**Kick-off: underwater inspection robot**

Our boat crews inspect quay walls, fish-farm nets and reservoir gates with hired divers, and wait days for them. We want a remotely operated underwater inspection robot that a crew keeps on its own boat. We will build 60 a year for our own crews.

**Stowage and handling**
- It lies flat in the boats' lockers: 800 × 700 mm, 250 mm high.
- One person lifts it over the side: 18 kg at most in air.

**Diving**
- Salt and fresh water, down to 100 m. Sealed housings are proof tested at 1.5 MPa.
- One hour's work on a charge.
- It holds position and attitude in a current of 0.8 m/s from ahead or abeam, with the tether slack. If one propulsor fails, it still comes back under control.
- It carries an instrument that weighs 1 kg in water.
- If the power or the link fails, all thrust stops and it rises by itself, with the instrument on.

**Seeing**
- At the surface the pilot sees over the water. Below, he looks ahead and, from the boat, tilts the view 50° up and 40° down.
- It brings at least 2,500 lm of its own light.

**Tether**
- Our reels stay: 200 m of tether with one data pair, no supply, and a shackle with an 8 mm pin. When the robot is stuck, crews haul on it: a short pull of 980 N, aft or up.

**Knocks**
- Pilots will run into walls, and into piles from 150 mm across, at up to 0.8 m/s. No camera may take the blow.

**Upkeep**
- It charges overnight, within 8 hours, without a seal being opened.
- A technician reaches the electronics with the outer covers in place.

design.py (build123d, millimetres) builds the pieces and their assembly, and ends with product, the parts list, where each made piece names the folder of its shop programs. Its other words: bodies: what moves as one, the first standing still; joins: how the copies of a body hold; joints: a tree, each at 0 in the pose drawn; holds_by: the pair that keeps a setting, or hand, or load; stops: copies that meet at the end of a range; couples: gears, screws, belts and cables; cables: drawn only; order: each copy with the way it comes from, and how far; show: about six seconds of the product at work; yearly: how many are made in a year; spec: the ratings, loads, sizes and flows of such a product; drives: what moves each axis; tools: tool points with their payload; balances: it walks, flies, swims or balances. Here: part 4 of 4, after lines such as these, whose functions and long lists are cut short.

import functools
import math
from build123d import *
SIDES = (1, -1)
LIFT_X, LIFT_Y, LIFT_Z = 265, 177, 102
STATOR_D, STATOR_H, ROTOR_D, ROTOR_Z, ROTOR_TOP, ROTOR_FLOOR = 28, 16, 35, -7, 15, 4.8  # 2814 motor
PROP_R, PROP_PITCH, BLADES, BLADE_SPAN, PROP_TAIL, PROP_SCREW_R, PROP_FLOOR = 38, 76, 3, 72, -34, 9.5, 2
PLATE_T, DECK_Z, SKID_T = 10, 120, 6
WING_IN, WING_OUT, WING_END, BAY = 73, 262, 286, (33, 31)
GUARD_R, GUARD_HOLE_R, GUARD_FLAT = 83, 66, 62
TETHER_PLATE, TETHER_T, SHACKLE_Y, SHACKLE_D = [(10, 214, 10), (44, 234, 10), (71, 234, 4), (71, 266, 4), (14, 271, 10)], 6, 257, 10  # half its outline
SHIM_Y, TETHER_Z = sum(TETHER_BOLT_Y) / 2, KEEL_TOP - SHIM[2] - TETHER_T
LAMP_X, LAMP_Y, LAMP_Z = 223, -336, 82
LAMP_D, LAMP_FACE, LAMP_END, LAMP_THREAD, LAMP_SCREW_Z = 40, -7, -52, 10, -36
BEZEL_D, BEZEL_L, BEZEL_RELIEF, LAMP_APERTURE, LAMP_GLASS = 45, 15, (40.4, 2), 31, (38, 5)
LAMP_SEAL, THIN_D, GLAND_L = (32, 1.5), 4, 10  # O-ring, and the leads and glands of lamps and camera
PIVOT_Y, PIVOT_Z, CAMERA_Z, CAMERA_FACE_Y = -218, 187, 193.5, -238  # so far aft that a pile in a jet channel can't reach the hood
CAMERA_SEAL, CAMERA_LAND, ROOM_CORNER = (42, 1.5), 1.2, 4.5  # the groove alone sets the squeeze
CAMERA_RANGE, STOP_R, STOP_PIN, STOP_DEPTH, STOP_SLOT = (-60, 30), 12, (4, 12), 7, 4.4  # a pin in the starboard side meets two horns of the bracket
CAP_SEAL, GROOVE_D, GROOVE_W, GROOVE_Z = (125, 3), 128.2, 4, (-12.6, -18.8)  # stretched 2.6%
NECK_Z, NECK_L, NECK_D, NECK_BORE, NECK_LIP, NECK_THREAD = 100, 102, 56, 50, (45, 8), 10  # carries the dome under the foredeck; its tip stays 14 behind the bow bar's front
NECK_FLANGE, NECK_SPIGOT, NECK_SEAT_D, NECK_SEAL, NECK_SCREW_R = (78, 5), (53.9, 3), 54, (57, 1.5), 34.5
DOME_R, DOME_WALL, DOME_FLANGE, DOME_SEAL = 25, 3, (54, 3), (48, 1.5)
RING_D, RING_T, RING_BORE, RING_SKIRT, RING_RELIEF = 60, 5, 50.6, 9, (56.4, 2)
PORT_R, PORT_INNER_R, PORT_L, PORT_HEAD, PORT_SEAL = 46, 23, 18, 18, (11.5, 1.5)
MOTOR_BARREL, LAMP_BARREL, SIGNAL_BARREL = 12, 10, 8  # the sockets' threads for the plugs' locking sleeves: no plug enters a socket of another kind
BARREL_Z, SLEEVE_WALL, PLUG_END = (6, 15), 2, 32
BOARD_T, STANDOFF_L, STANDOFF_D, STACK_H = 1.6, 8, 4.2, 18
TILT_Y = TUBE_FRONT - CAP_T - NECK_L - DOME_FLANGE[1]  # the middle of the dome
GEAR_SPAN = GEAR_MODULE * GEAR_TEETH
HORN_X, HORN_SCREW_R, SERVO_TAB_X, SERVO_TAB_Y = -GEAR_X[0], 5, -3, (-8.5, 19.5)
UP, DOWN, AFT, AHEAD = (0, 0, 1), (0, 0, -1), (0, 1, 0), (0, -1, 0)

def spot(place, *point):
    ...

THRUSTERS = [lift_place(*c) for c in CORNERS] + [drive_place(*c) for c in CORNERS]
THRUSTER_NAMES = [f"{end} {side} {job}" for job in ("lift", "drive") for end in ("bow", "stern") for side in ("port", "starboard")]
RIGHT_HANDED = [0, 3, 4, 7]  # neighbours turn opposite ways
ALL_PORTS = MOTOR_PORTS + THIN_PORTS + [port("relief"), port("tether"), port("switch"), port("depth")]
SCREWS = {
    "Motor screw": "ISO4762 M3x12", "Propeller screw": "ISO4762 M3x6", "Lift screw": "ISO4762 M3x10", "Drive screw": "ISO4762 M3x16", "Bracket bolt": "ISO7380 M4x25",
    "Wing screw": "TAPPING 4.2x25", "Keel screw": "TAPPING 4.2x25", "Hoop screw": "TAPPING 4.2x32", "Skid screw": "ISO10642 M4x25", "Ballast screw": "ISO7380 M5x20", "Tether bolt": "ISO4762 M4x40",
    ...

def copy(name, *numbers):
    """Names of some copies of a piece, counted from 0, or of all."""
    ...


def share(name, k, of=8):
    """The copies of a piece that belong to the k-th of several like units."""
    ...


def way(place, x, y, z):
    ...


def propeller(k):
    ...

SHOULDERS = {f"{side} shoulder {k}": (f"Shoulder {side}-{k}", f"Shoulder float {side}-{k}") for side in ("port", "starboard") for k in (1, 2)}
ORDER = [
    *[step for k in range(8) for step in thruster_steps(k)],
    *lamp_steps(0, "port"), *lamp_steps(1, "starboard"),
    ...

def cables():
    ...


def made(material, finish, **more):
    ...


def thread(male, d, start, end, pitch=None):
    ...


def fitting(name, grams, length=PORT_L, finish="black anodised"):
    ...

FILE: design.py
def connector(job, rating, barrel, socket_grams, plug_grams):
    """A bulkhead socket, and the plug that screws on it."""
    socket = fitting(f"sealed keyed bulkhead socket M10 with flat, {rating}, 1.5 MPa", socket_grams)
    socket["threads"].append(thread(True, barrel, (0, 0, BARREL_Z[1]), (0, 0, BARREL_Z[0]), 1))
    plug = {"bought": f"sealed keyed cable plug with locking sleeve M{barrel}, {rating}, 1.5 MPa", "material": "PA6-GF30", "finish": BLACK, "grams": plug_grams,
            "threads": [thread(False, barrel, (0, 0, BARREL_Z[0] + 1), (0, 0, BARREL_Z[1]), 1)]}
    return {f"{job} socket": socket, f"{job} plug": plug}


def spacer(name, d, length, stud, grams):
    return {"bought": name, "material": "aluminium 6061-T6", "finish": "aluminium", "grams": grams, "threads": [thread(True, d, (0, 0, 0), (0, 0, -stud)), thread(False, d, (0, 0, length), (0, 0, length - 3 * d))]}


ALLOY, STAINLESS, BLACK, BLUE, SILVER, ANODISED = "aluminium 6061-T6", "stainless steel 316", "black plastic", "#2f6fe8 plastic", "#c9c9c9 paint", "black anodised"
stainless = lambda name: {"bought": name, "material": STAINLESS, "finish": "stainless steel"}
o_ring = lambda seal: {"bought": f"ORING {seal[0]}x{seal[1]}", "material": "rubber NBR"}
MADE = {
    **{n: made("PA12", BLACK) for n in ("Bow bar", "Lamp pod port", "Lamp pod starboard", "Camera hood", "Battery saddle", "Servo mount", "Tilt cheek", "Servo pinion", "Camera cradle")},
    "Switch knob": made("PA12", "#c0281e plastic"), "Pillar": made(ALLOY, "aluminium"),
    **{n: made("PA12", "black paint") for n in ("Upper shell", "Shoulder port", "Shoulder starboard")},
    **{n: made("PA12", BLUE) for n in ("Nose cone", "Propeller right", "Propeller left")},
    **{n: made("PA12", SILVER) for n in ("Rail port", "Rail starboard", "Tail deck", "Tail rib")}, "Duct": made("PC", BLACK), "Foredeck": made("PA12", "#a9b3b5 paint"),
    **{n: made("HDPE", BLACK) for n in ("Wing plate", "Keel plate", "Bulkhead", "Hoop", "Skid")},
    **{n: made("foam", "dark grey plastic") for n in ("Side float", "Shoulder float port", "Shoulder float starboard")},
    **{n: made(ALLOY, ANODISED) for n in ("Motor base", "Tube", "Front cap", "Rear cap", "Camera neck", "Dome ring", "Girder", "Lamp body", "Camera case", "Camera bezel")},
    "Lamp bezel": made(ALLOY, ANODISED), "Shaft": made(STAINLESS, "stainless steel"), "Ballast": made(STAINLESS, "stainless steel"), "Camera bracket": made(STAINLESS, "black paint"),
    "Tether plate": made(STAINLESS, "stainless steel"), "Tether shim": made("acetal (POM)", BLACK), "Thruster bracket": made("aluminium 5052-H32", ANODISED), "Tray": made(ALLOY, "aluminium"),
    "Camera gasket": made("rubber EPDM", "black rubber"),
    "Back panel": made("acrylic", "#1b1b1d plastic"),
    "Power board": made("FR4", "green"), "Control board": made("FR4", "green"), "LED board": made("FR4", "white"),
}
MADE["Lamp body"]["threads"] = [thread(True, LAMP_D, (0, 0, LAMP_FACE), (0, 0, LAMP_FACE - LAMP_THREAD), 1)]
MADE["Lamp bezel"]["threads"] = [thread(False, LAMP_D, (0, 0, -BEZEL_L), (0, 0, LAMP_FACE - BEZEL_RELIEF[1]), 1)]
MADE["Camera neck"]["threads"] = [thread(True, NECK_D, (0, 0, NECK_L), (0, 0, NECK_L - NECK_THREAD), 1)]
MADE["Dome ring"]["threads"] = [thread(False, NECK_D, (0, 0, -RING_SKIRT), (0, 0, -RING_RELIEF[1]), 1)]
MOTOR_NAME = "frameless brushless motor 2814, potted for running flooded, 14.8 V 250 W, 320 rpm/V"
SERVO_NAME = "micro servo, metal gears, 5 V 2 W, 0.2 N m"
# Screws in metal threads have a nylon locking patch, which the standard's names can't say
BOUGHT = {
    **{name: stainless(size) for name, size in SCREWS.items()},
    **{name: {**stainless(SCREWS[name]), "finish": "blackened steel"} for name in ("Hood screw", "Fork screw", "Deck screw", "Pod screw", "Bracket bolt")},
    "Stator": {"bought": MOTOR_NAME, "material": "copper", "finish": "dark green plastic", "grams": 58},
    "Rotor": {"bought": MOTOR_NAME, "material": STAINLESS, "finish": "blackened steel", "grams": 52,
              "threads": [thread(False, 3, (s * PROP_SCREW_R, 0, ROTOR_Z), (s * PROP_SCREW_R, 0, ROTOR_Z + ROTOR_FLOOR)) for s in SIDES]},
    "Bush": {"bought": "flanged polymer plain bearing 5 x 7 x 7", "material": "acetal (POM)", "finish": "grey plastic", "grams": 0.3},
    "Shaft washer": stainless("ISO7089 M5"), "Shaft clip": stainless("DIN6799 4"), "Duct insert": stainless("INSERT M3x7"),
    "Bracket nut": stainless("ISO10511 M4"), "Skid nut": stainless("ISO10511 M4"), "Tether nut": stainless("ISO10511 M4"),
    "Port nut": {"bought": "ISO4035 M10", "material": ALLOY, "finish": "aluminium"}, "Wave washer": stainless("DIN137 M4"),
    "Clinch nut": {"bought": "CLINCH M3"}, "Standoff": {"bought": f"STANDOFF M3x{STANDOFF_L}"}, "Small standoff": {"bought": f"STANDOFF M2.5x{STANDOFF_L}"},
    **{f"{name} washer": stainless(f"ISO7089 M{d}") for name, d in (("Drive", 3), ("Bracket", 4), ("Skid", 4), ("Girder", 4), ("Tether", 4), ("Ballast", 5))}, "Stop pin": stainless(f"ISO2338 {STOP_PIN[0]}x{STOP_PIN[1]}"),
    "Grommet": {"bought": "slit push-in rubber grommet, bore 4, hole 15, panel 3", "material": "rubber EPDM", "finish": "black rubber", "grams": 1.8},
    "Port washer": {**stainless("internally serrated lock washer 10.5 x 18, DIN 6798 J"), "grams": 1},
    "Tether bush": {"bought": "nylon insulating shoulder washer for M4, sleeve 6 x 5.5", "material": "PA6", "finish": BLACK, "grams": 0.2},
    "Anode": {"bought": "sacrificial zinc anode, disc 18 x 8", "material": "zinc", "finish": "zinc", "grams": 13},
    "Gap pad": {"bought": "soft insulating thermal gap pad 20 x 45 x 4.5, 3 W/m K, self-adhesive", "material": "silicone", "finish": "grey rubber", "grams": 12},
    "Lead clip": {"bought": "nylon P-clip for 4 mm cable", "material": "PA6", "finish": BLACK, "grams": 0.4},
    "Friction washer": {"bought": "nylon spacer washer 4.3 x 16 x 3", "material": "PA6", "finish": BLACK, "grams": 0.6},
    "Lamp glass": {"bought": "toughened glass disc 38 x 5", "material": "glass", "finish": "clear", "grams": 14},
    "Camera window": {"bought": "toughened glass window 49 x 35 x 5", "material": "glass", "finish": "clear", "grams": 21},
    "Dome": {"bought": "flanged acrylic dome 50 x 3", "material": "acrylic", "finish": "clear", "grams": 15},
    "Lamp seal": o_ring(LAMP_SEAL), "Cap seal": o_ring(CAP_SEAL), "Dome seal": o_ring(DOME_SEAL), "Neck seal": o_ring(NECK_SEAL), "Port seal": o_ring(PORT_SEAL),
    "Camera seal": {"bought": f"nitrile O-ring, bore {CAMERA_SEAL[0]}, cord {CAMERA_SEAL[1]}", "material": "rubber NBR", "finish": "black rubber", "grams": 0.3},
    **connector("Motor", "3 poles, 20 A", MOTOR_BARREL, 12, 7), **connector("Lamp", "2 poles, 5 A", LAMP_BARREL, 11, 5), **connector("Signal", "4 poles, 2 A", SIGNAL_BARREL, 10, 4),
    "Gland": fitting("short sealed cable gland M10 for 4 mm cable, 1.5 MPa", 10, GLAND_L), "Elbow gland": fitting("sealed swivel elbow cable gland M10 for 4 mm cable, 1.5 MPa", 11, GLAND_L),
    "Relief valve": fitting("pressure relief valve M10 with flat, opens at 0.7 bar, with hand vent and vacuum test port, for 1.5 MPa outside", 12),
    "Tether socket": fitting("wet-mate bulkhead socket M10 with flat, 4 poles, 5 A, 1.5 MPa", 18), "Main switch": fitting("sealed rotary switch M10 with flat, 24 V 5 A, 1.5 MPa", 14, finish="red anodised"),
    "Depth sensor": fitting("pressure and temperature sensor M10 with flat, 30 bar, 3.3 V I2C", 10),
    "Stack spacer": spacer("hexagon spacer M2.5 x 18, stud and tapped hole", 2.5, STACK_H, 6, 1),
    "Battery": {"bought": "lithium-ion battery pack 4S6P 14.8 V 18 Ah 266 Wh, 120 A, 180 A for 10 s, with protection board and thermistor", "material": "PVC", "finish": "#2a55b0 plastic", "grams": 1190},
    "Speed controller": {"bought": "four-channel reversing brushless speed controller 14.8 V 4 x 30 A, in an aluminium case", "material": ALLOY, "finish": ANODISED, "grams": 38},
    "Computer": {"bought": "single-board computer 5 V 6 W with heat sink", "material": "FR4", "finish": "green plastic", "grams": 55},
    "Modem": {"bought": "power-line Ethernet modem module 5 V 2 W", "material": "FR4", "finish": "#1d3f8f plastic", "grams": 24},
    "Camera module": {"bought": "USB camera module 1080p 5 V 1 W, 120 degree lens", "material": "FR4", "finish": "#17323a plastic", "grams": 14},
    "Dome camera": {"bought": "low-light USB camera module 1080p 5 V 1 W, 110 degree lens", "material": "FR4", "finish": BLACK, "grams": 11},
    "Servo case": {"bought": SERVO_NAME, "material": "ABS", "finish": BLACK, "grams": 12},
    "Servo horn": {"bought": SERVO_NAME, "material": ALLOY, "finish": "aluminium", "grams": 2, "threads": [thread(False, 2, (HORN_X, 0, s * HORN_SCREW_R), (HORN_X + 2.8, 0, s * HORN_SCREW_R)) for s in SIDES]},
}
TOP_CAMERA = [c for n in ("Camera case", "Camera bezel", "Camera hood", "Camera seal", "Camera window", "Camera gasket", "Camera module", "Module screw", "Camera screw", "Hood screw", "Stop pin", "Elbow gland",
                          "Pivot screw", "Wave washer", "Friction washer") for c in copy(n)]
spin = lambda lift, drive: {**{n: lift * (1 if k in RIGHT_HANDED else -1) for k, n in enumerate(THRUSTER_NAMES[:4])}, **{n: d for n, d in zip(THRUSTER_NAMES[4:], drive)}}

product = {
    "name": "Underwater inspection robot",
    "yearly": 60,
    "pieces": {**{name: {"folder": name.lower().replace(" ", "_"), **piece} for name, piece in MADE.items()}, **BOUGHT},
    "bodies": {
        "frame": ["Keel plate-1"],
        **{f"{name} rotor": [propeller(k), *share("Rotor", k), *share("Shaft", k), *share("Shaft washer", k), *share("Shaft clip", k), *share("Propeller screw", k)] for k, name in enumerate(THRUSTER_NAMES)},
        "top camera": TOP_CAMERA + copy("Port seal", len(ALL_PORTS) + 2),
        "dome camera": [c for n in ("Camera cradle", "Dome camera", "Lens screw") for c in copy(n)],
        "servo output": [c for n in ("Servo horn", "Servo pinion", "Horn screw") for c in copy(n)],
    },
    "joins": [
        *[[c, f"{holder}-{k + 1}", how] for k in range(8) for name, holder, how in (("Bush", "Motor base", "press"), ("Stator", "Motor base", "glue"), ("Shaft", "Rotor", "press"), ("Duct insert", "Duct", "press")) for c in share(name, k)],
        *[[c, "Tray-1", "press"] for c in copy("Clinch nut") + copy("Standoff") + copy("Small standoff")],
        *[[c, "Tray-1", "glue"] for c in copy("Gap pad")],
        *[[c, "Tube-1", "clamp"] for c in copy("Hoop")],
        ["Grommet-1", "Foredeck-1", "snap"], ["Stop pin-1", "Camera case-1", "press"],
        *[[foam, cover, "glue"] for cover, foam in SHOULDERS.values()],
        *[["Back panel-1", c, "glue"] for c in ("Rail port-1", "Rail starboard-1", "Tail deck-1")],
    ],
    "joints": [
        *[{"name": name, "type": "hinge", "on": "frame", "moves": f"{name} rotor", "at": list(spot(p, 0, 0, 0)), "axis": way(p, 0, 0, 1)} for name, p in zip(THRUSTER_NAMES, THRUSTERS)],
        {"name": "top camera tilt", "type": "hinge", "on": "frame", "moves": "top camera", "at": [0, PIVOT_Y, PIVOT_Z], "axis": [1, 0, 0], "range": list(CAMERA_RANGE), "holds_by": ["Friction washer-1", "Camera bracket-1"]},
        {"name": "dome camera tilt", "type": "hinge", "on": "frame", "moves": "dome camera", "at": [0, TILT_Y, NECK_Z], "axis": [1, 0, 0], "range": [-60, 60]},
        {"name": "servo output", "type": "hinge", "on": "frame", "moves": "servo output", "at": [0, TILT_Y + GEAR_SPAN, NECK_Z], "axis": [1, 0, 0]},
    ],
    "stops": [{"joint": "top camera tilt", "at": end, "between": ["Stop pin-1", "Camera bracket-1"]} for end in CAMERA_RANGE],
    "couples": [{"follows": "servo output", "drive": "dome camera tilt", "ratio": -1, "between": ["Servo pinion-1", "Camera cradle-1"]}],
    # 320 rpm/V gives 0.03 N m an ampere: 0.36 N m at 12 A for 36 N of thrust, 0.5 N m at 17 A; 3,500 rpm under load
    "drives": [*[{"joint": name, "by": [f"Stator-{k + 1}", f"Rotor-{k + 1}"], "rated": 0.36, "peak": 0.5, "speed": 21000, "brake": False} for k, name in enumerate(THRUSTER_NAMES)],
               {"joint": "dome camera tilt", "by": ["Servo case-1", "Servo horn-1"], "rated": 0.07, "peak": 0.2, "speed": 400, "brake": False}],
    # The payload is a weight in water; it is bolted to the ballast's holes, in the ballast's place
    "tools": [{"on": "Keel plate-1", "at": [0, 0, SKID_T], "payload_kg": 1}],
    "balances": True,
    # Rails
    #   pack, 14.8 V, 120 A, 180 A for 10 s, against 96 A with all thrusters at their rating and 136 A at their peak: 8 AWG leads, 150 A bullet plugs
    #   motor bus, 14.8 V, two lanes of 48 A, 68 A peak; each has a 70 A fuse, shunts with their amplifier, two P-MOSFETs, 100 A bullet plugs and 10 AWG leads to its speed controller
    #   logic, 14.8 V, 4 A: 5 A fuse, main switch on a 10 A plug; from it the 11 V and 5 V converters
    #   11 V, 3 A: both lamps, 1.4 A and over 1,500 lm each through the glass, on two-pole plugs, dimmed by a MOSFET in their return; each lamp holds its own current, and cuts it back from 70 C
    #   5 V, 3 A: modem by its own lead; control board by the link lead; computer and servo from the control board; both cameras by USB, the top one on a four-pole plug
    #   3.3 V, 0.1 A: regulator on the control board, for the controller, inertial unit, humidity (leak) sensor and depth sensor
    #   charge, 16.8 V, 4 A: from a lithium charger on the bench, through two poles of the tether socket, a 10 A plug, a fuse and a diode,
    #     which, with a bleed resistor, keeps these poles dead under water, and leaves the cells at 4.14 V
    # Each thruster: a three-core lead, plugged in at the rear cap, to one channel of a speed controller, 17 A peak; no brakes or encoders.
    #   port controller: both bow drives, bow starboard and stern port lift; starboard controller: both stern drives, bow port and stern starboard lift
    # Signals: four PWM lines to each speed controller; servo PWM; depth sensor on I2C; tether socket to the modem; modem to computer by Ethernet;
    #   both lanes' currents, the pack's voltage and the power board's thermistor by the link lead, and the pack's thermistor by its own, to the controller,
    #   which throttles a lane that stays over 48 A, and all thrusters when the board passes 80 C or the pack 60 C.
    # Stop: the motor bus is on only while the controller holds ARM high, so the main switch, a lost link or a leak cuts all thrusters.
    "cables": cables(),
    # The housing is sealed and tested on its own. Each thruster, lamp and the top camera comes with its lead and plug; a motor's plug is threaded through its duct's cup
    # before the motor goes in. The plugs then pass the ways in bulkheads and foredeck, and go in last.
    # Service: vent the relief valve, unplug, take out the rear cap's four screws, pry at its slots and draw it aft with the tray; covers and hoops stay on.
    "order": ORDER,
    "show": [
        {"light": True, "seconds": 0.5},
        {"move": spin(1080, (0, 0, 0, 0)), "seconds": 1.3, "steady": True},
        {"move": {**spin(1800, (1080, -1080, 1080, -1080)), "dome camera tilt": 45, "top camera tilt": 20}, "seconds": 1.5, "steady": True},
        {"move": {**spin(2520, (2160, 0, 0, -2160)), "dome camera tilt": -45, "top camera tilt": -20}, "seconds": 1.5, "steady": True},
        {"move": {**spin(1440, (2520, -360, 360, -2520)), "dome camera tilt": 0, "top camera tilt": 0}, "seconds": 1.2, "steady": True},
    ],
    "spec": {"grams": 16000, "size": [2 * (LIFT_X + GUARD_R), WING_END - LAMP_Y, 216], "volts": 14.8, "watts": 250, "ip": 68, "run_hours": 1,
             "loads": [{"on": "Tether plate-1", "newtons": 980, "way": list(pull), "at": [0, SHACKLE_Y + SHACKLE_D / 2, TETHER_Z + TETHER_T / 2]} for pull in (AFT, UP)]},
}
